**Background**

We supply handling robots to builders of automated ore-sampling laboratories, who install them in their own cells. Sample trays, drums and mill parts are still moved there by hand or hoist. We need a floor-mounted six-axis robot arm, complete with its supply lines and a gripper for sample trays.

**Goals**

- Carry 235 kg at the tool flange, gripper included, with the load's centre up to 300 mm in front of the flange.
- Reach 2.65 m from the vertical base axis to the centre of the wrist.
- Swing through at least 300° about the base, and move every joint at 80°/s or more.
- Return to a taught point within 0.2 mm at the flange.
- Draw trays from a rack and tip them sideways. A full tray weighs 10 kg and is 500 mm long. An open channel, 26 mm high, runs along each side; the channel floors are 300 mm apart and the tray is 350 mm wide overall.
- Hold position when power fails, and let service staff free each joint singly with the drives off.

**Constraints**

- 1,500 robots a year, running round the clock. It is a middle-priced product: cost counts, but a stopped laboratory costs more.
- Tool flange to ISO 9409-1 with a 160 mm bolt circle, as customers' own tools need it.
- Fixed to a concrete floor, with all fixings within a circle of 1.3 m.
- No more than 2,000 kg complete, the limit of the customers' cranes.
- Rock dust, splashed water, 5 to 40 °C. Gears, motors and electronics must stay sealed.
- A separate cabinet, not part of this job, holds the drives and controller. It supplies three-phase 400 V and 24 V. Compressed air comes at 6 bar.

**Design reasoning**

**Holding 235 kg at arm's length**

The shoulder decides this robot. I set the links first: axis 2 lies 320 mm in front of axis 1, the lower arm is 1,135 mm long, and the wrist centre lies 1,182.5 mm ahead of the elbow and 200 mm above it. With the lower arm leaned to 85°, the reach is 320 + 1,131 + 1,199 = 2,650 mm.

With the load's centre 300 mm beyond the flange, the payload alone loads axis 2 with 235 × 9.81 × 2.83 = 6,520 N m. The arm's own weight brings this to about 13,400. A 5.5 kW servo motor gives 28 N m, so through a 249:1 cycloidal reducer I get 28 × 249 × 0.85 = 5,930 N m. More ratio doesn't help: 13,400 N m needs about 560:1, and the motor would have to run at 7,500 rpm for 80°/s. A counterweight 0.6 m behind the axis would need 7,470 / (9.81 × 0.6) = 1,270 kg to take the difference, which breaks the mass limit.

So a spring balancer pulls on the lower arm, 228 mm from axis 2. Three nested coil springs give 86 N/mm. With the arm upright they are squeezed 178 mm and pull with 15 kN. At 85° they are squeezed 444 mm and pull with 38 kN on a lever of 216 mm, or 8,200 N m. The help grows as the arm comes down, as the load does. Neighbouring springs are wound opposite ways so that their coils can't run into each other. The can swings on two 50 mm trunnions cast onto it. Each carries 19 kN at 20 mm from its root, about 32 MPa.

For the elbow I weigh a linkage, with its motor down at the shoulder, against a motor and reducer at the joint. The second puts about 81 kg at the elbow, 81 × 9.81 × 1.13 = 900 N m at the shoulder. I accept that, because the balancer carries much of it and a linkage adds joints whose play reaches the flange. Axis 3 gets the same motor on a 236:1 reducer rated at 4,900 N m.

**The castings**

Frame, base, lower arm, elbow housing and forearm are ductile iron, sand cast on cores. At 1,500 a year patterns pay, and one casting gives a curved shell, oil rooms and bearing seats that a weldment would need many plates for. The frame is one bowl from the waist up to the shoulder's cheek and to both balancer bearings, so the springs' force runs from those bearings back to the shoulder through one piece. The lower arm is one-sided and hollow. Both its joint faces look the same way, so one clamping cuts them parallel, and the cables run inside it. The wrist fork is cast aluminium, since each kilogram there costs up to 9.81 × 2.33 = 23 N m at the shoulder.

**Turning without strangling the cables**

At the waist, a motor on the axis would block the way for the lines. I set it 170 mm to the side and drive a hollow reducer through a 115:21 gear pair, 195:1 in all. The motor's pilot has 0.37 mm of room in its seat. The fitter slides the motor there until its resolver shows at most 0.22° between the flanks, which is 0.1 mm of play, and then tightens its four screws, whose friction holds it. Sealant under its flange keeps the wider seat tight. A sleeve with an 88 mm bore keeps oil from the cables. The trunk spreads ±170° over 610 mm, or 280° a metre. In the forearm ±300° lie on 870 mm, or 345° a metre. Apart from the air hose at the waist, both runs hold only loose cores and cables up to 4.4 mm thick.

The tool's hoses hang outside in a conduit and end at a bought rotary feed-through, so axis 6 winds nothing up.

**Play in the wrist**

Axes 4 and 5 need their motors beside the axis: in roll the leads pass through the middle, and in bend a motor on the axis would stick out at the wrist's side. A reducer would need a gear pair in front of it anyway, so I use three spur stages: 154:1 for roll and 130:1 for bend. Both trains share every gear but the last wheel, with 72 or 61 teeth.

The trouble is backlash. At axis 5, 0.1 mm in the last mesh is 0.1 / 91.5 × 200 = 0.22 mm at the flange, already over the target. Two decisions follow. The wheels and pinion shafts are 31CrMoV9, finish-hobbed and then nitrided, so no quench distorts the teeth. And both ends of each pinion shaft sit in eccentrics, pinned in one of an arc of holes. The second shaft's have a throw of 0.1 mm and move it ±0.092 mm in steps of 0.013 at most. With the last two meshes set to 0.02 mm and the motor mesh left at 0.12, axis 5 keeps 0.07 mm at the flange and axis 4 0.06, both at 20 °C.

With the load 300 mm out, axis 5 holds 235 × 9.81 × 0.5 = 1,150 N m against 11 × 130 × 0.94 = 1,345. Axis 4 sees the same moment against 1,560. Axis 6 has a 1.8 kW motor and a 121:1 reducer, whose bearings carry the flange.

**The gripper, the stops and the floor**

A bought parallel gripper presses two 22 mm stainless rods into the tray's channels with 195 N each. The rods stand 400 mm apart when open and 290 mm when shut. Tipped sideways, the lower rod takes (390 + 98) / 2 = 244 N. At 300 mm from its holder that is 70 MPa.

Every motor has a spring-applied brake. Six buttons on the frame's board compartment free them one by one from the 24 V service supply. At the waist a 40 mm pin meets a block and bends, and is then replaced. Polyurethane pads end the travel of axes 2, 3 and 5. Axes 4 and 6 have only the controller's limits.

The base bolts to four pads on a steel plate 1,110 mm across, with twelve anchors on a 1,010 mm circle. Axis 2's peak of 14.8 kN m, the balancer's 8.2 and about 3 for the shoulder's offset load the worst anchor with 4 × 26 / (12 × 1.01) = 8.6 kN.

**Building and servicing it**

The base, waist reducer and frame go together first, then the shoulder drive and lower arm. The balancer is closed in a press, because its springs are loaded from the start. Elbow and wrist are built as units on the bench, where bearing shims and eccentrics are set. The harness is pulled through last, then clamped, and the covers close. With the arm propped, since each brake leaves with its motor, motors come off with four screws each, that of axis 5 once a cover is off and that of axis 6 once two are. Motor 1 is set in its mesh again when it goes back. The upper eccentrics slide in the gear covers, so a cover lifts off when shims must change.

**What holds and what doesn't**

- Payload: missed for a long hold with the forearm level. With the load 300 mm out I estimate up to 6,000 N m at axis 2, when the lower arm leans about 35°, 1% over its rating, and 9% over at axis 3. Both stay under half their peaks. Leaning over its back, axis 2 needs about 7,400, so the controller sets the brakes in long stops there, all six at once, as they share one feed. It does the same in long holds with the forearm level; a standing reducer doesn't wear.
- Reach: met, 2,650 mm.
- Swing: met, 340°.
- Speed: to be tested. The joints are set for 90 to 190°/s, but axis 2 then turns its motor at 3,735 rpm and axis 4 at 4,360, which the motors' torque curves must confirm. At 80°/s the worst load asks 7,400 × 1.4 / 0.85 = 12,200 W of axis 2's 5.5 kW motor. Unless the curves allow such overloads for a whole move, axes 2 and 3 need larger motors.
- Return within 0.2 mm: missed with a hot wrist, otherwise to be tested. At full stretch the waist's gear pair leaves up to 0.06 mm and axis 5 can add 0.07 sideways, 0.06 + 0.07 = 0.13 from the gears. The reducers and the arm's give add to it, and that is the part to be tested. At the 70 °C its bearing seats allow for, the aluminium fork outgrows its steel gears and opens axis 5's last mesh by 0.04 mm, or 0.09 at the flange: 0.13 + 0.09 = 0.22. The fork must be iron, or the last wheel split and sprung. In a fixed seat motor 1 would need 0.3 mm of play in its mesh, not 0.1, and the gears alone would leave 0.17 + 0.07 = 0.24.
- Trays: width and stroke met, as 350 + 22 = 372 mm to pass and 300 + 22 = 322 to grip lie between the rods' 400 and 290; the hold during fast moves is to be tested.
- Holding without power: missed for the gripper, to be tested for the arm. Every motor has a brake, but leaning over its back the arm asks 7,400 / 249 = 30 N m of axis 2's. It asks (13,400 - 6,000 / 2) / 249 = 42 N m if the outer spring breaks with the arm fully back, where the weight asks up to 13,400 and the whole balancer gives 6,000. So the 5.5 kW motors have brakes of 45 N m. The wiring counts on 0.8 A for each, which the motors' data must confirm. The 3 kW motors' brakes need 1,150 / 130 = 9 N m, which their specification must still state. The air unit's dump valve also vents when its 24 V drops, so the gripper's hold on a tipped tray then rests on the air shut in behind its valve. The gripper needs a lock that keeps its jaws shut without air. How it is freed has to be worked out: such locks commonly take air of their own at more than the gripper's 2 bar, and both air ways of the rotary feed-through are in use.
- Freeing single joints: met, with the 24 V service supply present.
- Flange: met, eleven M12 threads on 160 mm.
- Floor circle: met, 1.11 m for plate and anchors. The connector face overhangs the plate.
- Mass: met. The budget is 1,535 kg with plate and tool, and my estimate from the pieces is nearer 1,730.
- Sealing and temperature: missed at motor 6's plugs, otherwise to be tested. Base and forearm are open where the harness enters, so only gears, motors and boards are sealed. Motor 6's plugs lie in that open space and must be changed for sealed ones.
- Round-the-clock running: to be tested. I estimate the springs' safety against fatigue at 1.4 for strokes to 60° and only 1.1 for full ones, so they may wear out if every cycle goes to 85°. They are shot-peened for that reason, and must still pass a fatigue test over full strokes. Motor 6's leads twist 130° on 131 mm, close to what they bear, and the arm's conduit bends tightly at the ends of travel. The reducers' and gears' life has yet to be worked out.
- Frame: about 230 MPa with drives 1 and 2 at their peaks, an estimate still to be tested. Plain ductile iron yields at 250, and I want 1.5 × 230 = 345 MPa or more. So the frame is cast in EN-GJS-500-14, which yields at 390 in walls of up to 60 mm, 1.7 times the stress. That leaves out fatigue, which must be worked out too.
- Cost: not costed; that must be done before release.

The model that follows doesn't have the jaws' lock yet. I hold back its release for that lock, the springs' fatigue test and the other open points.

design.py (build123d, millimetres) builds the pieces and their assembly, and ends with product, the parts list, where each made piece names the folder of its shop programs. Its other words: bodies: what moves as one, the first standing still; joins: how the copies of a body hold; joints: a tree, each at 0 in the pose drawn; loops: pins that close a linkage; couples: gears, screws, belts and cables; springs: their two ends; order: each copy with the way it comes from, and how far; show: about six seconds of the product at work; stands: false if it is held, hung or bolted down; mounted: what a wall, door or bench holds; yearly: how many are made in a year; spec: the ratings, loads, sizes and flows of such a product; drives: what moves each axis; tools: tool points with their payload; harnesses: wires and cables with their ends, holds and runs, cut to length; tolerances: datums, sizes and fits that matter, by piece. Part 1 of 6:

FILE: design.py
"""Six-axis industrial robot, 235 kg at 2.65 m, on its floor plate, with hose pack and two-rod gripper."""

import math
from collections import defaultdict, namedtuple
from contextlib import contextmanager
from functools import cache

from build123d import *


# ---------------------------------------------------------------- kinds of sizes

Bolts = namedtuple("Bolts", "points m length grip")  # screws through a joint face; the heads bear grip above it
Seat = namedtuple("Seat", "at d depth inner above fit", defaults=(0, 0, 10, False))  # round face or bore; inner is open before
Flat = namedtuple("Flat", "at w h r above", defaults=(25, 10))  # milled rectangle
Journal = namedtuple("Journal", "at d length shoulder root")  # a stub, milled round, with a radius at its shoulder
Drilled = namedtuple("Drilled", "at points d depth kind pitch above point", defaults=("drill", 0, 0, 140))  # drill, flat, ream or tap
Sheet = namedtuple("Sheet", "t corners holes taps windows bends", defaults=((), (), (), ()))  # blank; bends are (y, angle)
Teeth = namedtuple("Teeth", "module count z0 z1 thin shift", defaults=(0,))  # thin is what each tooth gives to its mesh's backlash; shift is in modules
Eccentric = namedtuple("Eccentric", "od throw step holes")  # its bore lies throw off centre; its index holes are step degrees apart
Damper = namedtuple("Damper", "w h back pad bolts")  # a pad bonded to a steel back
Key = namedtuple("Key", "w h length shaft z")  # DIN 6885 A, its middle at z on a shaft of that diameter
Bearing = namedtuple("Bearing", "bore od width")
Taper = namedtuple("Taper", "bore od width cone cup corner roller count lean")  # cone and cup are the rings' own widths
Motor = namedtuple("Motor", "side length flange pilot shaft socket_z key bolts")
Reducer = namedtuple("Reducer", "flange_d flange body rear nose out_d out bore case_bolts out_bolts")


def polar(r, angle, centre=(0, 0)):
    return centre[0] + r * math.cos(math.radians(angle)), centre[1] + r * math.sin(math.radians(angle))


def ring(circle, count, start=0):
    return tuple(polar(circle / 2, start + 360 * k / count) for k in range(count))


def grid(xs, ys):
    return tuple((x, y) for x in xs for y in ys)


def oblong(x0, x1, y0, y1, r):
    """The four corner circles of a rounded rectangle."""
    return (x0 + r, y0 + r, r), (x1 - r, y0 + r, r), (x1 - r, y1 - r, r), (x0 + r, y1 - r, r)


def square(x0, x1, y0, y1, r=6):
    return (x0, y0, r), (x1, y0, r), (x1, y1, r), (x0, y1, r)


def facing(way, x=0, y=0, z=0):
    """A place on a face that looks along one of the axes."""
    normal = [(1 if way[0] == "+" else -1) * (way[1] == name) for name in "XYZ"]
    return Plane((x, y, z), x_dir=(0, 1, 0) if way[1] == "X" else (1, 0, 0), z_dir=normal).location


def up(z):
    return Pos(0, 0, z)


HERE, FLIP, CENTRE, SIDES = Location(), Rot(180, 0, 0), ((0, 0),), (-1, 1)

# ---------------------------------------------------------------- axes and pose

SHOULDER_X, SHOULDER_Z, LOWER_ARM, ELBOW_OFFSET, FOREARM, WRIST_TO_FLANGE = 320, 780, 1135, 200, 1182.5, 200
RANGE = {1: (-170, 170), 2: (-65, 85), 3: (-180, 70), 4: (-300, 300), 5: (-130, 130), 6: (-360, 360)}
SPEED = {1: 100, 2: 90, 3: 90, 4: 170, 5: 120, 6: 190}
POSE = {1: -108, 2: -34, 3: 37, 4: 180, 5: 18.5, 6: 32}
PAYLOAD = 235

# ---------------------------------------------------------------- fits and standard parts

STOCK, PRESS, K6, SLIDE, PLAY, LEAD_IN, UNIT_GAP = 3, 0.04, 0.02, 0.01, 0.05, 0.8, 0.1
SHRINK, WIDE, SHIM, GASKET = 0.06, 0.16, 0.5, 0.5  # WIDE is added to the two pilot bores of the waist, and twice to motor 1's; shims are picked to set a bearing's preload
WARM_FIT = 0.1  # a cup of up to 145 mm in aluminium, shrunk in with the casting warm, stays tight at 70 C
PITCH = {3: 0.5, 4: 0.7, 5: 0.8, 6: 1, 8: 1.25, 10: 1.5, 12: 1.75, 16: 2, 20: 2.5, 24: 3}
CAP_HEAD = {3: (5.5, 2.5), 4: (7, 3), 5: (8.5, 4), 6: (10, 5), 8: (13, 6), 10: (16, 8), 12: (18, 10), 16: (24, 14)}  # ISO 4762
CLEARANCE = {3: 3.4, 4: 4.5, 5: 5.5, 6: 6.6, 8: 9, 10: 11, 12: 13.5, 16: 17.5, 20: 22, 24: 26}
PLUG_M, PLUG_PITCH, PLUG_LENGTH, PLUG_COLLAR, PLUG_RING = 16, 1.5, 12, 21, 1.5  # DIN 908 on a copper ring
CLAMP_SPAN, CLAMP_LENGTH, CLAMP_WIDTH, BRACKET_T = 46, 60, 24, 6
CLAMPS = {"Conduit clamp": (35, 46), "Trunk clamp": (28, 46), "Hose clamp": (20, 30), "Branch clamp": (13.5, 30), "Lead clamp": (10, 20)}  # bore, height
CLAMP_HOLES, ANGLE_BOLTS = grid((-CLAMP_SPAN / 2, CLAMP_SPAN / 2), (0,)), Bolts(grid((-16, 16), (0,)), 8, 16, BRACKET_T)

# ---------------------------------------------------------------- motors, reducers and gears

LARGE = Motor(180, 385, 20, 114, 40, 340, Key(6, 6, 25, 22, 18), Bolts(ring(200, 4, 45), 12, 35, 20))
MEDIUM = Motor(130, 215, 14, 80, 35, 125, LARGE.key, Bolts(ring(145, 4, 45), 8, 30, 14))
SMALL = Motor(100, 175, 11, 80, 28, 62, Key(5, 5, 20, 14, 18), Bolts(ring(115, 4, 45), 8, 25, 11))
PILOT_HEIGHT, SHANK_END, SHANK_FIT, CORD, GROOVE_WIDTH, GROOVE_DEPTH = 10, 36, 0.03, 3, 4, 2.4
REDUCER = {
    1: Reducer(590, 22, 470, 15, 80, 430, 90, 100, Bolts(ring(552, 24, 7.5), 12, 45, 22), Bolts(ring(380, 18), 16, 130, 105)),
    2: Reducer(395, 35, 335, 28, 110, 300, 120, 42, Bolts(ring(368, 24, 7.5), 12, 55, 35),
               Bolts(tuple(polar(130, 120 * g + 13 * k - 50) for g in range(3) for k in range(6)), 16, 60, 35)),
    3: Reducer(325, 30, 275, 35, 78, 255, 90, 42, Bolts(ring(301, 16), 12, 50, 30), Bolts(ring(226, 24), 12, 50, 30)),
    6: Reducer(192, 16, 152, 30, 36, 130, 46, 24, Bolts(ring(173, 12, 15), 8, 30, 16), Bolts(ring(76, 9), 10, 25, 10)),
}
RATIO = {1: 35.6, 2: 249, 3: 236, 6: 121}
WAIST_WHEEL, WAIST_PINION = Teeth(2.5, 115, 0, 28, 0.05), Teeth(2.5, 21, -67, -35, 0.05)  # motor 1 slides in its seat to set their play
DRAW_BOLT, SHANK_FACE = Bolts(CENTRE, 8, 100, 83), facing("-Z", 0, 0, SHANK_END)  # holds the hanging waist pinion in its motor
WAIST_HUB_D, WAIST_HUB_BORE, WAIST_WHEEL_Z, WAIST_RECESS = 170, 112, 365, 5
WAIST_WHEEL_BOLTS = Bolts(ring(142, 8), 8, 25, 11)
# The spur trains of axes 4 and 5; z runs from the floor of the gear case to its cover.
# The last two meshes are set at assembly, by eccentrics, until their tightest teeth have no play; they are drawn as set.
# Wheels and pinion shafts are finish-hobbed on pre-ground seats and nitrided, so that no quench moves their flanks
MOTOR_PINION, FIRST_WHEEL = Teeth(1.25, 17, -44, -26, 0.05), Teeth(1.25, 118, 4, 18, 0.07)
SET_THIN, LAST_SHIFT = 0.01, 0.4
FIRST_PINION, SECOND_WHEEL = Teeth(2, 17, 47, 73, SET_THIN), Teeth(2, 89, 48, 72, SET_THIN)
SECOND_PINION = Teeth(3, 17, 1, 47, SET_THIN, LAST_SHIFT)
LAST_WHEEL = {4: Teeth(3, 72, 2, 46, SET_THIN, -LAST_SHIFT), 5: Teeth(3, 61, 2, 46, SET_THIN, -LAST_SHIFT)}
PINION_NECK, PINION_COLLAR = (17, MOTOR_PINION.z1, -11), 26  # the hob runs out in the neck
NECK_COVE, SHANK_COVE = (*PINION_NECK[::2], 3), (LARGE.key.shaft - 0.6, 1, 1)  # root diameter, z and radius
TRAIN_WAYS = {4: (-35, 33, -66), 5: (180, 180, 180)}  # from each shaft to the next, toward the motor
FIRST_KEY, SECOND_KEY = Key(6, 6, 18, 20, 11), Key(10, 8, 22, 35, 60)
CASE_WALL, CASE_JOINT, CASE_ROOF, CASE_TOP = 24, 34, 74, 97
COVER_DOWEL, PULLER_ROOM = (8, 24), 2  # the pins that locate a cover, and the recess for a puller's hooks behind each small cup
FIRST_BEARING = Taper(17, 40, 13.25, 12, 11, 1, 5.4, 14, 11.054)  # 30203
SECOND_BEARING = Taper(25, 52, 16.25, 15, 13, 1, 6.3, 16, 11.921)  # 30205
FORK_BEARING = Taper(90, 125, 23, 23, 18, 1.5, 8.4, 30, 12)  # 32918
BEND_BEARING = Taper(105, 145, 25, 25, 20, 1.5, 9.6, 30, 12)  # 32921
REAR_BEARING = Taper(130, 180, 32, 32, 25, 1.5, 12, 30, 12)  # 32926
FRONT_BEARING = Taper(150, 210, 38, 38, 30, 2, 14.5, 30, 12)  # 32930
BEARINGS = {30203: FIRST_BEARING, 30205: SECOND_BEARING, 32918: FORK_BEARING, 32921: BEND_BEARING, 32926: REAR_BEARING, 32930: FRONT_BEARING}
SHAFT_BEARINGS = {"Second": 30205, "First": 30203}
# Each cup of a pinion shaft sits in an eccentric, which a pin holds by one of the holes in its flange
ECCENTRICS = {30205: Eccentric(60, 0.1, 7.5, 19), 30203: Eccentric(46, 0.15, 10, 15)}
ECCENTRIC_FLANGE, ECCENTRIC_RIM, ECCENTRIC_ROOM, INDEX_PIN, JACK_M = 3, 8, 0.5, (3, 8), 3  # the flange's thickness, width and room all round
TRAIN_MOTOR_BOLTS = {4: MEDIUM.bolts._replace(length=25), 5: MEDIUM.bolts}  # those in iron end short of the first eccentric's recess
FRONT_SEAL, REAR_SEAL, GREASE_SEAL = Bearing(180, 215, 15), Bearing(80, 100, 10), Bearing(100, 130, 12)  # DIN 3760
FORK_SEAL, BEND_SEAL = Bearing(85, 110, 12), Bearing(100, 120, 10)
SEAL_LEAD = 2.8, 6  # depth and length of the cone that leads a lip onto its land
SEALING_CAP_D, SEALING_CAP_H, RUBBER_PRESS = 140, 15, 0.3
SHIMS = {30203: 34, 30205: 45, 32918: 113, 32921: 132, 32926: 167}  # the bore of the shim behind each bearing
EAR_BEARING, ROD_BUSH, BLOCK_BUSH = Bearing(30, 62, 20), Bearing(60, 65, 40), Bearing(55, 60, 40)  # 22206, ISO 3547
JOURNAL_RING = Bearing(50, 55, 40)  # a hardened inner ring, on which the bush runs

# ---------------------------------------------------------------- floor plate and base

PLATE_D, PLATE_T, PAD_D, PAD_T = 1110, 25, 148, 35
GUIDE_PIN, GUIDE_PIN_SUNK = (16, 40), 24  # in two opposite feet and in the stop block
ANCHORS = ring(1010, 12)
FOOT_X, FOOT_Y, FOOT_R, FOOT_T, FOOT_HOLES = 300, 283, 77, 55, grid((0,), (-31, 31))
FEET = [Pos(sx * FOOT_X, sy * FOOT_Y) * Rot(0, 0, 45 * sx * sy) for sx in SIDES for sy in SIDES]
BASE_BOLTS = Bolts(tuple(tuple((foot * Pos(*p)).position)[:2] for foot in FEET for p in FOOT_HOLES), 24, 100, FOOT_T)
GUIDE_HOLES = grid((-FOOT_X - 34, FOOT_X + 34), (-FOOT_Y - 34, FOOT_Y + 34))
BASE_TOP, BASE_PARTING, BASE_REAR, BOX_HALF, BOX_TOP, BASE_RIBS = 195, 45, -627, 280, 224, 24
PANEL = facing("-X", BASE_REAR, 0, 135) * Rot(0, 0, 180)  # x to the right, y up
PANEL_BOLTS = Bolts(grid((-266, 266), (-70, 0, 70)), 6, 16, 5)
BLANK_X, CUSTOMER_X, INSERT_BOLTS = 20, -160, Bolts(grid((-73, 73), (-67, 67)), 5, 10, 4)
POWER_AT, SIGNAL_AT, CUSTOMER_AT, BULKHEAD_AT = (185, 10), (128, -30), (0, 0), (50, -35)
EARTH_BOLTS, NUT_H, LUG_T = Bolts(((232, -50),), 6, 20, PANEL_BOLTS.grip), 5.2, 1
BAR_AT, BAR_BOLTS, BAR_WAYS, BAR_PITCH = (172, 62), Bolts(grid((-33, 33), (0,)), 4, 12, 8), 8, 7  # earth bar
CAP_PLACES, CAP_SIZE = ((-48, 31), (-48, -31), (48, 31)), (32, 50)
SOCKET_WINDOW, SOCKET_BOLTS = (35, 66), Bolts(grid((-16, 16), (-41.5, 41.5)), 4, 10, 5)  # heavy-duty housing, size 10 B
STOP_WIDTH, STOP_HEIGHT, STOP_BLOCK_AT, STOP_PAD_X, STOP_PAD_T = 50, 70, Pos(-340, 0, BOX_TOP + 2), -22, 42
STOP_BOLTS, STOP_DOWELS = Bolts(grid((STOP_PAD_X + 30, STOP_PAD_X - 30), (-45, 45)), 16, 40, 16), grid((STOP_PAD_X,), (-45, 45))
BASE_CLAMP, BASE_CLAMP_DROP = STOP_BLOCK_AT * Pos(-45, 0, -STOP_PAD_T) * Rot(0, 0, -90), 68
BASE_CLAMP_BOLTS = Bolts(grid((-15, 15), (0,)), 8, 50, 33)  # from above, under the stop block
DRAIN_NIPPLE, DRAIN, DRAIN_REACH = facing("-Z", 224, 0, -33), facing("+X", 340, 0, BASE_PARTING), 40  # under reducer 1; in the skirt
AIR_PAD, AIR_BOLTS = facing("+Y", -500, BOX_HALF + 4, 140), Bolts(grid((0,), (-22, 22)), 8, 16, BRACKET_T)

# ---------------------------------------------------------------- frame

FRAME_GRADE = "EN-GJS-500-14, yield 390 MPa"  # EN 1563, in walls of up to 60 mm
DECK_Z, DECK_R, DECK_TOP, DOME_TOP, RECESS = BASE_TOP + REDUCER[1].out, 245, 330, 420, 7
SLEEVE_D, SLEEVE_BORE, DECK_SEAL_D = REDUCER[1].bore, 88, 321
MOTOR_1_WAY, MOTOR_1_Z = 70, 430
MOTOR_1_XY = polar(WAIST_WHEEL.module * (WAIST_WHEEL.count + WAIST_PINION.count) / 2, MOTOR_1_WAY)
CHEEK_Y, CHEEK_R, CHEEK_T, MOTOR_2_Y = -10, 243, 44, 80
CHEEK = facing("-Y", SHOULDER_X, CHEEK_Y, SHOULDER_Z)
BOWL_FOOT, BOWL_NECK, BOWL_TOP, BOWL_LEVELS, LIP_R = DECK_Z - RECESS - STOCK, 360, 740, 8, 8
# The bowl's meridians, anticlockwise from its nose. Each rises from the deck, is drawn toward its belly (x, y, z) and ends at its
# top (x, y)
BOWL = (((298, 0, 360), (580, 12), 18), ((280, 120, 360), (525, 85), 14), ((225, 250, 360), (340, 225), 12), ((115, 325, 360), (150, 290), 12),
        ((-20, 315, 360), (-25, 280), 12), ((-175, 295, 360), (-190, 262), 12), ((-385, 315, 360), (-345, 250), 12), ((-470, 170, 460), (-490, 135), 12),
        ((-500, 0, 520), (-590, -20), 14), ((-480, -200, 540), (-640, -300), 18), ((-470, -470, 525), (-690, -620), 28), ((-205, -470, 470), (-340, -640), 34),
        ((0, -265, 400), (20, -360), 20), ((125, -245, 390), (260, -230), 18), ((245, -205, 370), (470, -130), 18), ((297, -112, 360), (565, -60), 18))
# The bowl is open toward the lower arm. Corners (y, z, r) and (x, z, r) of what shapes its rim:
BOWL_FACE = ((-700, 322, 5), (-268, 322, 5), (-205, 398, 120), (-110, 436, 120), (CHEEK_Y + 2, 556, 90), (CHEEK_Y + 2, 900, 5), (-700, 900, 5))
BOWL_MOUTH = ((-40, 310, 5), (680, 310, 5), (680, 880, 5), (-720, 880, 5), (-720, 608, 5), (-285, 608, 16), (-262, 560, 40), (-135, 452, 150))
BOWL_RIM = ((-700, 608, 5), (-395, 608, 40), (-340, 724, 55), (-92, 724, 50), (-50, 520, 70), (150, 520, 150), (240, 580, 150), (385, 600, 150),
            (520, 690, 60), (700, 690, 5), (700, 800, 5), (-700, 800, 5))
CRADLE_R, CRADLE_FLOOR, OUTRIGGER_X, OUTRIGGER_Y = 192, 428, -480, -447
CRADLE_KNEE, CRADLE_FALL = -380, 0.65  # behind this x the cradle falls away from the balancer's flange
ARCH = ((-96, 320, 2), (306, 320, 5), (306, 700, 5), (150, 800, 5), (80, 780, 5), (72, 530, 120), (0, DOME_TOP, 70), (-92, DOME_TOP, 10))
ARCH_WINDOW = ((48, 290, 5), (282, 290, 5), (282, 514, 36), (114, 548, 36))
# The arch's rear leg runs out into the pad of motor 1 with a heel of these corners (y, z, r)
ARCH_HEEL = ((20, 410, 2), (66, 410, 2), (66, 428, 2), (44, 444, 50), (28, 500, 2), (20, 500, 2))
# A web braces the cheek's back against the deck and the far wall, clear of motor 1 and the harness; corners (along it, z, r)
BRACE = ((0, 320, 10), (250, 320, 10), (250, 540, 10), (185, 540, 60), (40, 720, 10), (0, 720, 10))
BRACE_AT, BRACE_T = Pos(158, 14) * Rot(0, 0, 65), 22
SILL = ((-400, 290, 5), (-266, 290, 5), (-192, 380, 90), (-128, 405, 5), (-128, 426, 10), (-400, 426, 5))  # the wall under that face
SILL_RIB = 18  # under that wall
BLOCK_RIB = ((-520, 630, 10), (-520, 315, 10), (-192, 315, 10), (-314, 630, 10))  # under the balancer's far bearing
STOP_PIN_X, STOP_PIN_D, STOP_PIN_FACE, STOP_PIN_DEPTH, STOP_PIN_LENGTH = 295, 40, 375, 70, 200
STOP_SCREW_Z, STOP_GROOVE = 28, 1.5
STOP_SCREW = facing("+X", STOP_PIN_X + STOP_PIN_D / 2 + 25, 0, STOP_PIN_FACE + STOP_SCREW_Z)
BOX_W, BOX_H, BOX_FLOOR, BOX_WALL = 206, 290, -122, 18  # board compartment
BOARD_BOX = facing("+Y", -216, 280, 568) * Rot(0, 0, 180)  # x to the rear, y up
BOX_BOLTS = Bolts(grid((-94, 94), (-112, 0, 112)), 6, 16, 4)
BOX_INLET, INLET_D = facing("+X", -110.5, 215, 505), 50
PAIRS_D, BRAKE_CABLE_D, SUPPLY_CABLE_D = 4.4, 4.2, 5.7
INLET_CABLES = {**{f"input {axis}": PAIRS_D for axis in RANGE}, "link": PAIRS_D, "brake supply": SUPPLY_CABLE_D,
                **{f"brake {axis}": BRAKE_CABLE_D for axis in RANGE}}
INLET_HOLES = dict(zip(INLET_CABLES, ring(35, len(INLET_CABLES), 10)))  # the grommet has a hole for each cable
BOARD_SIZE, BOARD_T, BOARD_HOLES, STANDOFF = (140, 80), 1.6, grid((-64, 0, 64), (-34, 34)), 10
BOARD_Y = {"Measurement board": 72, "Brake board": -20}
BUTTONS, BUTTON_HOLE = grid(range(-65, 66, 26), (108,)), 16.2  # brake release, axes 1 to 6
BATTERY_Y, BATTERY_BOLTS = -92, Bolts(grid((-55, 55), (0,)), 4, 10, 3)
WAIST_CLAMP = facing("-X", 34, 14, 700)  # high on the arch, to give the trunk a long twist
SHOULDER_PAD, SHOULDER_BOLTS = facing("-Y", 25, -234, 388), Bolts(grid((-22, 22), (0,)), 8, 16, BRACKET_T)
HOSE_PAD = facing("-Y", 0, -450, 0)
HOSE_BOLTS = Bolts(((-368, 585), (-315, 585), (-344, 523), (-294, 523)), 8, 16, BRACKET_T)
STAY_BOLTS, SPARE_HOLES = Bolts(grid((-320, -207), (645,)), 8, 16, BRACKET_T), ((-433, 645), (-412, 585))

# ---------------------------------------------------------------- balancer

TRUNNION_X, BALANCER_Y, TRUNNION_Z, EAR_RADIUS, EAR_ANGLE = -400, -200, 660, 228, 183
CAN_R, CAN_WALL, CAN_REAR, CAN_FRONT, CAN_NOSE, SPRING_SEAT = 172, 11, -135, 385, 400, 368
CAN_BOLTS, LID_T, LID_FLATS = Bolts(ring(356, 8, 22.5), 12, 35, 12), 12, 372
CAP_BOLTS, GUIDE_BOLTS = Bolts(ring(130, 4, 45), 6, 12, 3), Bolts(ring(126, 6), 10, 30, 15)
GUIDE_D, GUIDE_LENGTH, ROD_D, PISTON_D, PISTON_T = 96, 170, 60, 302, 26
PISTON_TO_EAR, EAR_NECK, EAR_R, EAR_T = 608, 80, 48, 36  # from the springs' face to the ear's centre
PISTON_BOLTS = Bolts(ring(34, 3), 12, 40, 18)
# Wire, outside, active coils and hand: neighbours are wound opposite ways, so that their coils can't run into each other
SPRINGS = {"Outer spring": (26, 306, 5, "right"), "Middle spring": (20, 234, 6.5, "left"), "Inner spring": (16, 174, 9.5, "right")}
SPRING_FREE = 650  # together 86 N/mm: 15 kN with the arm upright, 38 kN with it level
SPRING_GRADE = "52CrMoV4, 1600 MPa"  # EN 10089, coiled hot, quenched, tempered and shot-peened
SPRING_RIB, SPRING_PLAY = 12, 2  # cast rings of this height centre each spring at both its ends
BLOCK_HEIGHT, BLOCK_T, BLOCK_Y, BLOCK_PLAY = 55, 46, 218, 0.3
CAN_BOSS = BLOCK_Y - BLOCK_T / 2 - BLOCK_PLAY
LIFTING_LUG, LIFTING_EYE = (138, CAN_R + 14), 14
BLOCK_BOLTS = Bolts(grid((-58, 58), (0,)), 16, 60, 35)

# ---------------------------------------------------------------- lower arm

# z, rear edge, rear of the flat, front of the flat, front edge
ARM_ROWS = ((150, -150, -98, 163, 229), (250, -113, -32, 157, 238), (350, -97, -6, 149, 235), (480, -105, -10, 135, 226),
            (660, -119, -23, 116, 210), (860, -135, -38, 100, 186), (975, -144, -78, 106, 169))
ARM_FACE, ARM_PARTING, ARM_BACK, ARM_SWELL, ARM_WALL = -370, -280, -205, 52, 11
LOWER_HUB, UPPER_HUB = (181, 171, 160), (152, 143, 132)  # radius outside, at the face, of the mouth
LUG_GAP, LUG_OUT, LUG_IN, HORN_2_R, HORN_2_END = 48, -256, -146, 22, -25
HORN_2_FOOT, HORN_2_ROOT = -126, 44  # the horn stands on a foot that ties it to the hub, behind the inner lug
HORN_3_RADIUS, HORN_3_ANGLE, HORN_3_R, HORN_3_END = 195, -70, 22, -168
ARM_CLAMPS, ARM_CLAMP_BOLTS = ((68, 268), (36, 905)), Bolts(grid((-44, 44), (0,)), 8, 25, ARM_WALL + 2)
ARM_CLAMP_SIZE, ARM_CLAMP_BORES = (104, 24, 72), ((22, 48, "Conduit clamp"), (-22, 48, "Hose clamp"))
ARM_PADS = (((96, 610),), ((26, 408), (52, 408)), ((20, 868), (48, 868)))  # tapped for equipment
ARM_BUTTON, ARM_RIDGE, ARM_BEVEL_HOLE = (10, 203), ((22, 368, 4), (128, 381, 4)), facing("-Y", 141, -326, 1030)
DAMPER, DAMPER_2_RADIUS, DAMPER_2_Z = Damper(40, 36, 18, 26, Bolts(grid((9,), (-10, 10)), 6, 40, 29)), 220, 12
SHOULDER_DAMPER = DAMPER._replace(back=32, pad=12)  # stops the arm short of the hose clamp, and the springs short of solid
OVERRUN, WRIST_OVERRUN = 1.5, 0.5  # degrees from the end of a range to its damper

# ---------------------------------------------------------------- elbow housing and forearm

REDUCER_3_Y, MOTOR_3_Y, DRUM_R, DAMPER_3_Y = -125, 5, 172, -162
ROLL_CASE, BARREL_FRONT, FRONT_SHOULDER = facing("-X", -155), 250, 225
BARREL = ((132, -150), (156, -112), (158, -95), (150, 66), (137, 190), (131, 205), (133, 212), (132, 240), (124, BARREL_FRONT + STOCK))
ELBOW_PAD, ELBOW_BOLTS = facing("-Y", 182, -128, 88), Bolts(grid((-30, 30), (0,)), 8, 16, BRACKET_T)
VALVE_PAD, VALVE_PLATE_BOLTS = facing("+Y", -128, 12, -235), Bolts(grid((0,), (-25, 25)), 10, 25, 12)
BARREL_PAD, BARREL_PAD_HOLES = Pos(-79, 0, 149), grid((-18, 18), (-66, 66))  # four M12 threads for equipment
BARREL_HOLE, COLLAR_SEAT = Rot(-22, 0, 0) * facing("-Y", 112, -145), Rot(50, 0, 0) * facing("-Y", 238, -132.5)
COLLAR_BOLT = Bolts(CENTRE, 8, 12, 0)  # keeps a fixture's thread clean
SIDE_CLAMP = facing("+Y", 60, 160, -40) * Rot(0, 0, 90)
ROLL_DOME, ROLL_SEAL_Z, ROLL_WHEEL_BOLTS = 130, 84, Bolts(ring(110, 12), 10, 40, 21)
TUBE_END, TUBE_FLANGE_D, TUBE_FLANGE_T, TUBE_PILOT = 690.5, 232, 20, 150
TUBE_BOLTS = Bolts(ring(208, 12, 15), 12, 40, TUBE_FLANGE_T)
HATCH, HATCH_BOLTS = facing("-Y", 413, -96, 0), Bolts(((-76, 0), (76, -12), (76, 12)), 5, 12, 4)
TUBE_CLAMP, TUBE_CLAMP_BOLTS = facing("-Y", 583, -68, 0) * Rot(0, 0, 90), Bolts(grid((0,), (-11, 11)), 6, 30, 20)
HATCH_CORNERS = ((-95, 0, 10), (-45, -46, 20), (62, -46, 20), (90, -20, 12), (90, 20, 12), (62, 46, 20), (-45, 46, 20))

# ---------------------------------------------------------------- wrist

FORK_R, FORK_REAR_X, FORK_REAR_R, FORK_GAP, FORK_RIM, FORK_BOSS = 117, -372, 106, 100, 19, 87
FORK_OUTLINE = ((0, 0, FORK_R), (FORK_REAR_X, 0, FORK_REAR_R))
THROAT = ((200, -140), (200, 140), (-258, 140), (-183, 51), (-183, -51), (-258, -140))
GEAR_SIDE, CABLE_SIDE = facing("-Y", 0, -FORK_GAP - CASE_WALL), facing("+Y", 0, FORK_GAP + CASE_WALL)
FORK_BOLTS = Bolts(tuple((x, s * y) for x, y in ((-175, 102), (-434, 74), (-265, 100), (-106, 105), (8, 107), (80, 72))
                         for s in SIDES), 8, 25, 11)
FORK_DOWELS, GEAR_COVER_BOLTS = FORK_BOLTS.points[:2], Bolts(FORK_BOLTS.points[2:], 8, 50, 33)
CABLE_RIM, CABLE_COVER_TOP, FORK_COLLAR = CASE_JOINT - GASKET, 77, GREASE_SEAL.width + 1
WRIST_PLUGS, WRIST_TAPS = grid((-158,), (-36, 36)), grid((-128,), (-41, 41))  # oil plugs; threads for equipment
TILT_HALF, TILT_HIGH, TILT_REAR, TILT_PILOT, TILT_ROOM, MOTOR_6_X, REDUCER_6_X = 84, 70, -75, 50, 112, 62, 126
# One dowel clocks each trunnion, and a third holds the stop finger against a blow.
# The bend wheel's screws, at 65 kN each, hold 3,250 N m by a friction of 0.12
BEND_RING, TRUNNION_RING, TRUNNION_BORE, TRUNNION_DOWEL = ring(76, 12), ring(66, 10), 42, (10, 28)
BEND_BOLTS, FINGER_BOLTS = Bolts(BEND_RING[1:], 12, 70, 54), Bolts(TRUNNION_RING[1:5] + TRUNNION_RING[6:], 10, 80, 62)
LEAD_WAY_W, LEAD_WAY_TOP = 18, 72  # the channel in which the leads of motor 6 slide to the hollow trunnion
TRUNNION_FACE = TILT_HALF - FORK_GAP - CASE_WALL
TILT_COVER_BOLTS = Bolts(grid((-69, 69), (-40, 40)), 6, 20, 8)
WRIST_DAMPER, DAMPER_5_RADIUS = Damper(30, 21, 22, 4, Bolts(grid((6.5,), (-8, 8)), 5, 25, 15)), 79  # stops the flange short of the fork
STOP_FINGER_Z, STOP_FINGER_T, STOP_FINGER_HALF = FORK_COLLAR + 1, 20, 18
FLANGE_D, FLANGE_BORE, FLANGE_RING, FLANGE_DOWEL = 200, 100, ring(160, 12, 90), 12  # ISO 9409-1-160-11-M12
FLANGE_T = WRIST_TO_FLANGE - REDUCER_6_X - REDUCER[6].out

# ---------------------------------------------------------------- tool; z runs out from the flange

TOOL_PLATE_D, TOOL_PLATE_T, UNION_D, UNION_END = 200, 28, 170, 112
UNION_CORE, UNION_PILOT, UNION_RING = 122, 63, (TOOL_PLATE_T + 3, UNION_END - 22)
UNION_WAY, UNION_LUG_R, UNION_LUG_Z, UNION_LUG_BOLTS = 45, 106, 47, Bolts(grid((-11, 11), (0,)), 6, 16, BRACKET_T)
TOOL_BOLTS, UNION_BOLTS = Bolts(FLANGE_RING[1::2], 12, 35, 15), Bolts(ring(100, 6), 10, 130, 112)
MOUNT_SIZE, GRIPPER_SIZE = (220, 140, 70), (284, 168, 122)
GRIPPER_BOLTS = Bolts(grid((-90, 90), (-52, -20)), 10, 60, 40)
FINGER_T, TINE_X, TINE_D, TINE_TIP, TINE_GRIP = 20, 200, 22, 1088, 100
JAW_X, JAW_Y, JAW_PROUD, JAW_STROKE, JAW_BOLTS = 100, 26, 8, 55, Bolts(grid((-20, 20), (-14, 14)), 8, 35, FINGER_T)
HOLDER_SIZE, HOLDER_BOLTS, HOLDER_SCREWS = (40, 54, 147), Bolts(grid((0,), (-16, 16)), 8, 40, FINGER_T), range(60, 133, 24)

# ---------------------------------------------------------------- the links' places

TURRET = up(PLATE_T + PAD_T)
BASE = TURRET * Rot(0, 0, -POSE[1])
ARM = TURRET * Pos(SHOULDER_X, 0, SHOULDER_Z) * Rot(0, POSE[2], 0)
ELBOW = ARM * up(LOWER_ARM) * Rot(0, POSE[3], 0) * up(ELBOW_OFFSET)
TUBE = ELBOW * Rot(POSE[4] - 180, 0, 0)  # forearm and wrist are drawn with the gear side toward -y
WRIST = TUBE * Pos(FOREARM, 0, 0)
TILT = WRIST * Rot(0, -POSE[5], 0)
TOOL = TILT * facing("+X", WRIST_TO_FLANGE) * Rot(0, 0, POSE[6])


def ear_line(lean):
    """Length and slope of the line from the balancer's trunnions to its ear, at that angle of axis 2."""
    x, z = polar(EAR_RADIUS, EAR_ANGLE - lean, (SHOULDER_X - TRUNNION_X, SHOULDER_Z - TRUNNION_Z))
    return math.hypot(x, z), math.degrees(math.atan2(z, x))


EAR_X, EAR_Z = polar(EAR_RADIUS, EAR_ANGLE)
EAR_REACH, CAN_SLOPE = ear_line(POSE[2])
BALANCER = TURRET * Pos(TRUNNION_X, BALANCER_Y, TRUNNION_Z) * Rot(0, -CAN_SLOPE, 0)
SPRING_FITTED = SPRING_SEAT - EAR_REACH + PISTON_TO_EAR

# ---------------------------------------------------------------- features

CUT = Mode.SUBTRACT


def polygon(points):
    return Face(Wire.make_polygon([(x, y, 0) for x, y in points]))


def belt(circles, inset=0):
    """The outline of a belt laid anticlockwise round circles (x, y, r); a negative r is a hollow corner."""
    circles = [(Vector(x, y), r - inset) for x, y, r in circles]
    spans = []
    for (a, ra), (b, rb) in zip(circles, circles[1:] + circles[:1]):
        turn = math.degrees(math.atan2((b - a).Y, (b - a).X) - math.acos((ra - rb) / (b - a).length))
        spans.append((a + Vector(polar(ra, turn)), b + Vector(polar(rb, turn)), turn))
    edges = []
    for (centre, r), (_, start, before), (end, onward, after) in zip(circles, spans[-1:] + spans, spans):
        swept = (after - before) % 360 - 360 * (r < 0)
        edges += [Edge.make_three_point_arc(start, centre + Vector(polar(r, before + swept / 2)), end), Edge.make_line(end, onward)]
    return Face(Wire(edges))


def rounded(corners):
    """The circles that round the corners (x, y, r) of an anticlockwise polygon."""
    circles = []
    for before, (x, y, r), after in zip(corners[-1:] + corners, corners, corners[1:] + corners[:1]):
        a, b = (Vector(before[:2]) - Vector(x, y)).normalized(), (Vector(after[:2]) - Vector(x, y)).normalized()
        centre = Vector(x, y) + (a + b) * (r / a.cross(b).length)
        circles.append((centre.X, centre.Y, math.copysign(r, b.cross(a).Z)))
    return circles


def chamfered(profile, size=LEAD_IN):
    """An anticlockwise (r, z) profile with its square outer corners broken."""
    points = []
    for before, corner, after in zip(profile[-1:] + profile, profile, profile[1:] + profile[:1]):
        a, b = Vector(before) - Vector(corner), Vector(after) - Vector(corner)
        if corner[0] and abs(a.dot(b)) < 1e-6 and b.cross(a).Z > 0 and min(a.length, b.length) > 2 * size:
            points += [tuple(Vector(corner) + side.normalized() * size)[:2] for side in (a, b)]
        else:
            points.append(corner)
    return points


def stepped(start, outside, inside=((0, None),), edge=LEAD_IN):
    """A shaft's or ring's profile from z = start, by steps (diameter, z at which it ends); the last bore runs through."""
    def side(steps):
        ends = [start] + [outside[-1][1] if z is None else z for _, z in steps]
        return [(d / 2, z) for (d, _), z0, z1 in zip(steps, ends, ends[1:]) for z in (z0, z1)]
    profile = side(outside) + side(inside)[::-1]
    return chamfered(profile, edge) if edge else profile


def seal_lead(profile, d, z):
    """The profile with a cone at z, where a lip seal comes onto the land of that diameter."""
    deep, long = SEAL_LEAD
    return [(r, h) if math.dist((r, h), (d / 2, z)) > 1 else (d / 2 - deep, z) if h == z else (r, z + math.copysign(long, h - z)) for r, h in profile]


def spun(profile, at=HERE):
    return at * Solid.revolve(Plane.XZ * polygon(profile), 360, Axis.Z)


def turn(profile, at=HERE, mode=Mode.ADD):
    """Revolves an (r, z) profile about the place's z."""
    revolve(at * (Plane.XZ * polygon(profile)), Axis(at), mode=mode)


def disc(d, z0, z1, at=HERE, mode=Mode.ADD):
    turn([(0, z0), (d / 2, z0), (d / 2, z1), (0, z1)], at, mode)


def boss(d, z0, z1, at=HERE, mode=Mode.ADD):
    """A cast boss, d across at z1, with draft toward z0."""
    turn([(0, z0), (d / 2 + abs(z1 - z0) / 25, z0), (d / 2, z1), (0, z1)], at, mode)


def prism(face, z0, z1, at=HERE, mode=Mode.ADD):
    extrude(at * up(z0) * face, z1 - z0, dir=Axis(at).direction, mode=mode)


def block(w, h, z0, z1, at=HERE, r=0, mode=Mode.ADD):
    prism(belt(oblong(-w / 2, w / 2, -h / 2, h / 2, r)) if r else Face.make_rect(w, h), z0, z1, at, mode)


def regular(flats, sides):
    return polygon(ring(flats / math.cos(math.pi / sides), sides, 180 / sides))


def slab(circles, levels, at=HERE, mode=Mode.ADD):
    """A drafted, crowned body: the belt outline at levels (z, inset)."""
    loft([at * up(z) * belt(circles, inset) for z, inset in levels], ruled=True, mode=mode)


def cast_pad(w, h, depth, at, mode=Mode.ADD):
    """A pad under a face that is machined at the place, with its stock."""
    slab(oblong(-w / 2, w / 2, -h / 2, h / 2, 10), ((-depth, -depth / 25), (STOCK, 0)), at, mode)


def both_ways(levels):
    """Levels from the parting at 0, mirrored."""
    return [(-z, inset) for z, inset in levels[:0:-1]] + list(levels)


def hole_profile(hole):
    """Half the section of a hole, with its drill's point."""
    r, core = hole.d / 2, (hole.d - hole.pitch) / 2
    wall = [(0, hole.above + 0.5), (r, hole.above + 0.5), (r, -hole.depth)]
    if hole.kind == "tap":
        wall += [(core, -hole.depth), (core, -hole.depth - 2 * hole.pitch)]
    return wall + [(0, wall[-1][1] - (0 if hole.kind == "flat" else core / math.tan(math.radians(hole.point / 2))))]


def machine(cuts):
    """Cuts faces, seats, journals and holes."""
    faces, holes = [], []
    for cut in cuts:
        if isinstance(cut, Flat):
            outline = belt(oblong(-cut.w / 2, cut.w / 2, -cut.h / 2, cut.h / 2, cut.r))
            faces.append(cut.at * Solid.extrude(outline, (0, 0, cut.above)))
        elif isinstance(cut, Seat):
            r = cut.d / 2
            mouth = [(r, -LEAD_IN), (r + 1.5 * LEAD_IN, LEAD_IN / 2)] if cut.fit else [(r, cut.above)]
            faces.append(spun([(0, -cut.depth), (r, -cut.depth), *mouth, (0, mouth[-1][1])], cut.at))
        elif isinstance(cut, Journal):
            r, top = cut.d / 2, cut.length + LEAD_IN
            waste = spun([(r, 0), (cut.shoulder / 2, 0), (cut.shoulder / 2, top), (r - 2 * LEAD_IN, top), (r, top - 2 * LEAD_IN)])
            faces.append(cut.at * waste.fillet(cut.root, waste.edges().filter_by(GeomType.CIRCLE).group_by(Axis.Z)[0].sort_by(SortBy.RADIUS)[:1]))
        else:
            holes += [spun(hole_profile(cut), cut.at * Pos(*point)) for point in cut.points]
    for tools in filter(None, (faces, holes)):
        add(tools, mode=CUT)


def bore(at, d, depth, inner=0):
    """A fitting bore with a lead-in."""
    return Seat(at, d, depth, inner, 0, True)


def cup_seat(at, bearing, shim=0, inner=0, tight=PRESS):
    """The tight seat of a bearing's outer ring."""
    return bore(at, bearing.od - tight, bearing.width + shim, inner)


def threads(at, points, m, depth, pitch=None):
    return Drilled(at, points, m, depth, "tap", pitch or PITCH[m])


def tapped(at, bolts):
    """The threads under a joint face."""
    return threads(at, bolts.points, bolts.m, math.ceil(bolts.length - bolts.grip + 1.6 * PITCH[bolts.m]))


def through(at, bolts, sunk=0):
    """The clearance holes over a joint face, counterbored or spot-faced from sunk above the heads' seat."""
    seat = at * up(bolts.grip)
    head = math.ceil(CAP_HEAD[bolts.m][0] + 1.5)
    recess = [Drilled(seat, bolts.points, head, 0, "flat", above=sunk)] if sunk else []
    return recess + [Drilled(seat, bolts.points, CLEARANCE[bolts.m], bolts.grip + 0.5)]


def oil_port(at, depth, above=8):
    """Tapped right through a thin wall; a thick one has a smaller hole behind the thread."""
    seat, thread = Drilled(at, CENTRE, PLUG_COLLAR + 2, 0, "flat", above=above), threads(at, CENTRE, PLUG_M, depth, PLUG_PITCH)
    return [seat, thread] if depth < 30 else [seat, thread._replace(depth=PLUG_LENGTH + 2), Drilled(at, CENTRE, 8, depth)]


def zero_marks(*places):
    """Seats for the pins of the calibration gauge. The two across a joint lie in one plane with its axis at zero."""
    return [Drilled(at, CENTRE, 6, 8, "ream", above=2, point=118) for at in places]


def damper_place(damper, radius, angle, sense, horn, overrun=OVERRUN):
    """On the face of a damper's lug, with x toward the horn, which ends its range at that angle and is twice horn wide."""
    return Rot(0, 0, angle + sense * overrun) * Pos(radius, sense * (horn + damper.pad + damper.back)) * Rot(0, 0, -90 * sense)


def damper_lug(at, sense, levels):
    """The cast abutment behind a damper of axis 2 or 3; its tail curves round the joint."""
    slab(((28, 2 * sense, 25), (-40, -21 * sense, 22)), levels, at)


def damper_cuts(damper, places):
    return [cut for at in places for cut in (Flat(at * Pos(30, 0), 60, damper.w + 30, 10, damper.h + 5), tapped(at, damper.bolts))]


def clamp_bolts(name):
    length = 5 * round(CLAMPS[name][1] / 5)
    return Bolts(CLAMP_HOLES, 6, length, length - BRACKET_T - 1)


def tooth_outline(teeth):
    """A 20 degree involute gear with a tooth on +x."""
    pitch_r, pressure = teeth.module * teeth.count / 2, math.radians(20)
    base_r, root_r, tip_r = pitch_r * math.cos(pressure), root_d(teeth) / 2, tip_d(teeth) / 2
    thick = math.pi / 2 + 2 * teeth.shift * math.tan(pressure) - teeth.thin / teeth.module

    def half(r):
        roll = math.acos(min(base_r / r, 1))
        return math.degrees(thick / teeth.count + math.tan(pressure) - pressure - math.tan(roll) + roll)

    foot, edges, step = max(base_r, root_r), [], 360 / teeth.count
    flank = [foot + share * (tip_r - foot) for share in ((0, 0.06, 0.18, 0.35, 0.55, 0.77, 1) if base_r > root_r else (0, 0.5, 1))]
    for k in range(teeth.count):
        rise, fall = ([polar(r, k * step + s * half(r)) for r in (root_r, *flank)] for s in SIDES)
        edges += [Edge.make_three_point_arc(*side[n:n + 3]) for side in (rise, fall) for n in range(1, len(flank), 2)]
        edges += [Edge.make_line(rise[-1], fall[-1]), Edge.make_line(fall[0], polar(root_r, (k + 1) * step - half(root_r)))]
        if base_r > root_r:
            edges += [Edge.make_line(*rise[:2]), Edge.make_line(fall[1], fall[0])]
    return Wire(edges)


def tip_d(teeth):
    return teeth.module * (teeth.count + 2 + 2 * teeth.shift)


def root_d(teeth):
    return tip_d(teeth) - 4.5 * teeth.module


def key_place(key):
    """The floor of a shaft's keyseat, on its +x side."""
    return facing("+X", key.shaft / 2 - 0.6 * key.h, 0, key.z) * Rot(0, 0, 90)


def key_outline(key):
    return belt([(s * (key.length - key.w) / 2, 0, key.w / 2) for s in SIDES])

def keyway_top(key):
    return key.shaft / 2 + 0.4 * key.h + 0.3


def keyseat(key):
    prism(key_outline(key), 0, key.h, key_place(key), CUT)


def keyway(key, z0, z1):
    block(keyway_top(key), key.w, z0, z1, Pos(keyway_top(key) / 2, 0), mode=CUT)


BEND_RADIUS, BEND_K = 1.5, 0.43  # in thicknesses


def bend_zone(sheet, angle):
    return math.radians(abs(angle)) * (BEND_RADIUS + BEND_K) * sheet.t


def bend_axis(sheet, y, angle):
    return Pos(0, y - bend_zone(sheet, angle) / 2, sheet.t * (1 + BEND_RADIUS if angle > 0 else -BEND_RADIUS))


def leg(sheet, number):
    """Where the flat lies after so many bends."""
    at = HERE
    for y, angle in sheet.bends[:number]:
        axis = bend_axis(sheet, y, angle)
        at = at * axis * Rot(angle, 0, 0) * axis.inverse() * Pos(0, -bend_zone(sheet, angle))
    return at


def blank(sheet):
    """The flat of a sheet piece, with its holes and windows."""
    with BuildSketch() as flat:
        add(belt(rounded(sheet.corners)))
        for points, d in (*sheet.holes, *sheet.taps):
            with Locations(*points):
                Circle(d / 2, mode=CUT)
        for x, y, w, h in sheet.windows:
            with Locations((x, y)):
                RectangleRounded(w, h, 3, mode=CUT)
    return flat.face()


def folded(sheet):
    flat, far = blank(sheet), 2000
    edges = [-far] + [y + s * bend_zone(sheet, angle) / 2 for y, angle in sheet.bends for s in SIDES] + [far]
    strips = [(flat & polygon(((-far, y0), (far, y0), (far, y1), (-far, y1)))).face() for y0, y1 in zip(edges, edges[1:])]
    with BuildPart() as piece:
        for number, strip in enumerate(strips[::2]):
            prism(strip, 0, sheet.t, leg(sheet, number))
        for number, ((y, angle), strip) in enumerate(zip(sheet.bends, strips[1::2])):
            zone, at = strip.bounding_box(), leg(sheet, number)
            section = at * facing("+Y", zone.center().X, edges[2 * number + 1], sheet.t / 2) * Face.make_rect(zone.size.X, sheet.t)
            revolve(section, Axis(at * bend_axis(sheet, y, angle) * facing("+X" if angle > 0 else "-X")), abs(angle))
    return piece.part


def moved(points, x, y, angle=0):
    return tuple(tuple((Pos(x, y) * Rot(0, 0, angle) * Pos(*p)).position)[:2] for p in points)


def passing(bolts):
    """A sheet's holes for those screws."""
    return bolts.points, CLEARANCE[bolts.m]


# ---------------------------------------------------------------- floor plate and base

def make_floor_plate():
    with BuildPart() as plate:
        with BuildSketch():
            Circle(PLATE_D / 2)
            with Locations(*ANCHORS, *BASE_BOLTS.points):
                Circle(13, mode=CUT)
        extrude(amount=PLATE_T)
    return plate.part


PAD_PROFILE = stepped(-PAD_T, ((PAD_D, STOCK),))
PAD_CUTS = [Seat(HERE, PAD_D + 6), threads(HERE, FOOT_HOLES, BASE_BOLTS.m, PAD_T + 7), Drilled(HERE, CENTRE, GUIDE_PIN[0], GUIDE_PIN_SUNK + 2, "ream")]


def turned(profile, cuts=()):
    with BuildPart() as piece:
        turn(profile)
        machine(cuts)
    return piece.part


def make_floor_pad():
    return turned(PAD_PROFILE, PAD_CUTS)


@cache
def base_skin():
    neck, step, rear = 205, -450, BASE_REAR - STOCK - 2
    box = rounded(((rear, -BOX_HALF, 16), (step, -BOX_HALF, 25), (step + 30, -neck, 25), (-150, -neck, 25), (-150, neck, 25),
                   (step + 30, neck, 25), (step, BOX_HALF, 25), (rear, BOX_HALF, 16)))
    with BuildPart() as skin:
        slab(box, ((BASE_PARTING, 0), (BOX_TOP - 8, 3.2), (BOX_TOP - 2, 6.5), (BOX_TOP, 12)))
        boss(REDUCER[1].flange_d + 8, BOX_TOP + 10, BASE_TOP - 10, mode=CUT)
        turn([(0, 8), (328, 8), (330, BASE_PARTING), (322, 120), (312, 180), (303, BASE_TOP + STOCK), (0, BASE_TOP + STOCK)])
        for sx, sy in grid(SIDES, SIDES):
            slab(((sx * FOOT_X, sy * FOOT_Y, FOOT_R), (sx * 130, sy * 120, 140)), ((4, 1.5), (BASE_PARTING, 0), (FOOT_T + STOCK, 3)))
            boss(2 * FOOT_R - 10, 10, -STOCK, Pos(sx * FOOT_X, sy * FOOT_Y))
            loft([up(z) * belt(((sx * reach, sy * reach * FOOT_Y / FOOT_X, r), (sx * 170, sy * 160, r + 14)))
                  for z, reach, r in ((50, 255, 22), (110, 232, 20), (170, 212, 18))], ruled=True)
        add([spun([(0, BASE_PARTING), (20, BASE_PARTING), (17, 170), (9, 188), (0, 188)], Pos(x, y)) for x, y in ring(624, BASE_RIBS, 7.5) if x > -220])
        cast_pad(108, 140, 20, STOP_BLOCK_AT * Pos(STOP_PAD_X, 0))
        boss(34, -16, 0, DRAIN)
        cast_pad(50, 80, 15, AIR_PAD)
    return skin.part


@cache
def base_room():
    """The hollow under the tower and the cable tunnel."""
    with BuildPart() as room:
        turn([(0, -20), (316, -20), (315, 60), (309, 125), (294, 155), (240, 160), (231, 168), (231, 215), (0, 215)])
        block(374, 146, -480, -325, facing("+X", 0, 0, 135), 15)
        block(360, 88, -340, -200, facing("+X", 0, 0, 108), 15)
        block(518, 146, BASE_REAR + 22, -468, facing("+X", 0, 0, 135), 15)
        block(500, 142, -30, 25, PANEL, 12)
        disc(28, -14, 12, up(BASE_TOP) * DRAIN_NIPPLE)
        block(100, 130, -STOP_PAD_T, 0, STOP_BLOCK_AT * Pos(STOP_PAD_X, 0), 10, CUT)
    return room.part


BASE_CUTS = [
    *[Seat(foot * FLIP, 2 * FOOT_R) for foot in FEET], Drilled(FLIP, GUIDE_HOLES, 8, FOOT_T + 5),
    *[Drilled(foot * FLIP, CENTRE, GUIDE_PIN[0], 20, "ream") for foot in FEET[::3]], *through(BASE_CLAMP, BASE_CLAMP_BOLTS, 9),
    Seat(up(BASE_TOP), REDUCER[1].flange_d + 4, inner=460), bore(up(BASE_TOP), REDUCER[1].body + WIDE, 18, 460),
    tapped(up(BASE_TOP), REDUCER[1].case_bolts),
    Drilled(up(FOOT_T), BASE_BOLTS.points, 48, 0, "flat", above=8), Drilled(up(FOOT_T), BASE_BOLTS.points, 25, FOOT_T + 1),
    Flat(STOP_BLOCK_AT * Pos(STOP_PAD_X, 0), 126, 158), tapped(STOP_BLOCK_AT, STOP_BOLTS),
    Drilled(STOP_BLOCK_AT, STOP_DOWELS, GUIDE_PIN[0], GUIDE_PIN_SUNK + 2, "ream"),
    Flat(PANEL, 590, 210), tapped(PANEL, PANEL_BOLTS),
    Flat(AIR_PAD, 66, 96), tapped(AIR_PAD, AIR_BOLTS),
]
DRAIN_CUTS = [threads(DRAIN, CENTRE, PLUG_M, 30, PLUG_PITCH)]


def casting(skin, room, cuts):
    with BuildPart() as piece:
        add(skin)
        if room:
            add(room, mode=CUT)
        machine(cuts)
    return piece.part


def make_base():
    return casting(base_skin(), base_room(), BASE_CUTS + DRAIN_CUTS)


STOP_BLOCK_OUTLINE = ((-62, -57, 8), (18, -57, 8), (52, -17, 8), (52, 17, 8), (18, 57, 8), (-62, 57, 8))
STOP_BLOCK_CUTS = [*[Flat(Pos(-5, s * (STOP_WIDTH / 2 + 30), STOP_BOLTS.grip), 250, 60, 25, STOP_HEIGHT) for s in SIDES], *through(HERE, STOP_BOLTS),
                   Drilled(up(STOP_BOLTS.grip), STOP_DOWELS, GUIDE_PIN[0], STOP_BOLTS.grip + 2, "ream")]
STOP_BLOCK_MARKS = zero_marks(Pos(48, 0, STOP_HEIGHT))


def milled(outline, height, cuts):
    with BuildPart() as piece:
        extrude(belt(outline), height, dir=(0, 0, 1))
        machine(cuts)
    return piece.part


def make_stop_block():
    """Its round dowel and four screws hold it against the 100 kN at which the stop pin bends; the flattened one keeps it square."""
    return milled(STOP_BLOCK_OUTLINE, STOP_HEIGHT, STOP_BLOCK_CUTS + STOP_BLOCK_MARKS)


# ---------------------------------------------------------------- frame

SIDE_VIEW = facing("-Y")  # x forward, y up
END_VIEW = facing("+X")  # x to the far side, y up
MOTOR_1 = Pos(*MOTOR_1_XY, MOTOR_1_Z)
MOTOR_2 = facing("+Y", SHOULDER_X, MOTOR_2_Y, SHOULDER_Z)
BLOCK_PADS = [Pos(TRUNNION_X, BALANCER_Y + s * BLOCK_Y, TRUNNION_Z - BLOCK_HEIGHT) for s in SIDES]
SHOULDER_DAMPERS = [CHEEK * up(DAMPER_2_Z) * damper_place(SHOULDER_DAMPER, DAMPER_2_RADIUS, EAR_ANGLE - end, -s, HORN_2_R + 2)
                    for end, s in zip(RANGE[2], SIDES)]
FRAME_PORTS = [facing("+Y", MOTOR_1_XY[0] + x, MOTOR_1_XY[1] + 116, z) for x, z in ((-20, 345), (20, 375))]
MOTOR_ANGLE = facing("+Y", MOTOR_1_XY[0], MOTOR_1_XY[1] + 132, 410) * Rot(0, 0, 180)
CHEEK_PORTS = [MOTOR_2 * Pos(0, s * 122) for s in SIDES]
BOARD_POSTS = tuple(p for y in BOARD_Y.values() for p in moved(BOARD_HOLES, 0, y))


def bowl_body(share=0, first=0):
    """The outside of the bowl, or what lies so many walls inside it, drawn round from one of its meridians."""
    feet = ring(2 * DECK_R, len(BOWL))
    lines = [Edge.make_bezier((*foot, BOWL_FOOT), (*foot, BOWL_NECK), belly, (*top, BOWL_TOP)) for foot, (belly, top, _) in zip(feet, BOWL)]

    def point(k, t):
        normal = (lines[k] % t).cross(lines[(k + 1) % len(lines)] @ t - lines[k - 1] @ t).normalized()
        inward = Vector(normal.X, normal.Y)
        return lines[k] @ t + inward * (share * BOWL[k][2] / inward.length ** 2) + Vector(0, 0, share)

    return Solid.make_loft([Wire([Edge.make_spline([point((first + k) % len(lines), level / BOWL_LEVELS) for k in range(len(lines))], periodic=True,
                                                   parameters=list(range(len(lines) + 1)))]) for level in range(BOWL_LEVELS + 1)])


def bowl_mouth():
    """What lies in front of the bowl's sloping face and of its outrigger."""
    with BuildPart() as mouth:
        prism(belt(rounded(BOWL_FACE)), -800, 700, END_VIEW)
        prism(belt(rounded(BOWL_MOUTH)), 0, 720, SIDE_VIEW, Mode.INTERSECT)
    return mouth.part


def bowl_arch():
    """The wall behind that face: it carries the cheek down to the lip, and the harness leaves by its window."""
    with BuildPart() as arch:
        prism(belt(oblong(-50, 320, 300, 820, 5)), 4 - CHEEK_Y - CHEEK_T, 146, SIDE_VIEW)
        prism(belt(rounded(ARCH_HEEL)), 30, 100, END_VIEW)
        prism(belt(rounded(ARCH_WINDOW)), -70, 400, SIDE_VIEW, CUT)
        prism(belt(rounded(SILL)), -400, 400, END_VIEW)
        block(SILL_RIB, 140, 320, 410, Pos(0, -210))
        prism(belt(rounded(ARCH)), -70, 420, SIDE_VIEW, Mode.INTERSECT)
        disc(SLEEVE_D + 20, DECK_TOP, BOWL_TOP, mode=CUT)
    return arch.part


def bowl_hollow():
    arch = bowl_arch()
    with BuildPart() as hollow:
        add(bowl_body(1, first=12))
        add(arch, mode=CUT)
        prism(belt(oblong(OUTRIGGER_X + 14, 700, BALANCER_Y - CRADLE_R, 400, 10)), DECK_TOP, 800, mode=Mode.INTERSECT)
        turn([(0, 0), (186, 0), (186, DECK_TOP), (176, DECK_TOP + 4), (171, DECK_TOP + 14), (168, DOME_TOP - 16), (163, DOME_TOP - 5),
              (152, DOME_TOP), (0, DOME_TOP)], mode=CUT)
        slab(oblong(-98, 98, -98, 170, 44), ((-110, 0), (STOCK, 0)), MOTOR_1, CUT)
        slab(rounded(BLOCK_RIB), ((-44, 8), (-42, 2), (-36, 0), (0, 0), (6, 2), (-BALANCER_Y - CRADLE_R, 8)), SIDE_VIEW, CUT)
    return hollow.part


@cache
def frame_bowl():
    """One shell from the deck up to the cheek and to both bearings of the balancer, which lies in its cradle."""
    hollow, mouth = bowl_hollow(), bowl_mouth()
    cradle = belt([(BALANCER_Y, z, CRADLE_R) for z in (CRADLE_FLOOR + CRADLE_R, BOWL_TOP)])
    stations = (-60, 0), (CRADLE_KNEE, 0), (CRADLE_KNEE - 140, -140 * CRADLE_FALL)
    with BuildPart() as bowl:
        add(bowl_body())
        add(mouth, mode=CUT)
        prism(belt(rounded(BOWL_RIM)), -400, 10 - CHEEK_Y - CHEEK_T, SIDE_VIEW, CUT)
        block(500, 100, BOWL_RIM[0][1], 800, Pos(-500, 0), mode=CUT)
        block(200, 100, BOWL_RIM[-3][1], 800, Pos(620, 0), mode=CUT)
        prism(belt(oblong(OUTRIGGER_X, 700, OUTRIGGER_Y, 400, 14)), 0, 800, mode=Mode.INTERSECT)
        outside = bowl.faces().filter_by(GeomType.BSPLINE).sort_by(SortBy.AREA)[-1]
        fillet([edge for edge in outside.edges() if edge.center().Y < 0 and edge.center().X > BOWL_MOUTH[-2][0] and edge.center().Z > DECK_TOP], LIP_R)
        add(hollow, mode=CUT)
        loft([Pos(x, 0, z) * END_VIEW * cradle for x, z in stations], ruled=True, mode=CUT)
    return bowl.part


def cheek_brace():
    """It ends within the bowl's wall."""
    with BuildPart() as brace:
        slab(rounded(BRACE), ((-BRACE_T / 2, 4), (4 - BRACE_T / 2, 0), (BRACE_T / 2 - 4, 0), (BRACE_T / 2, 4)), BRACE_AT * SIDE_VIEW)
        add(bowl_body(0.5), mode=Mode.INTERSECT)
    return brace.part
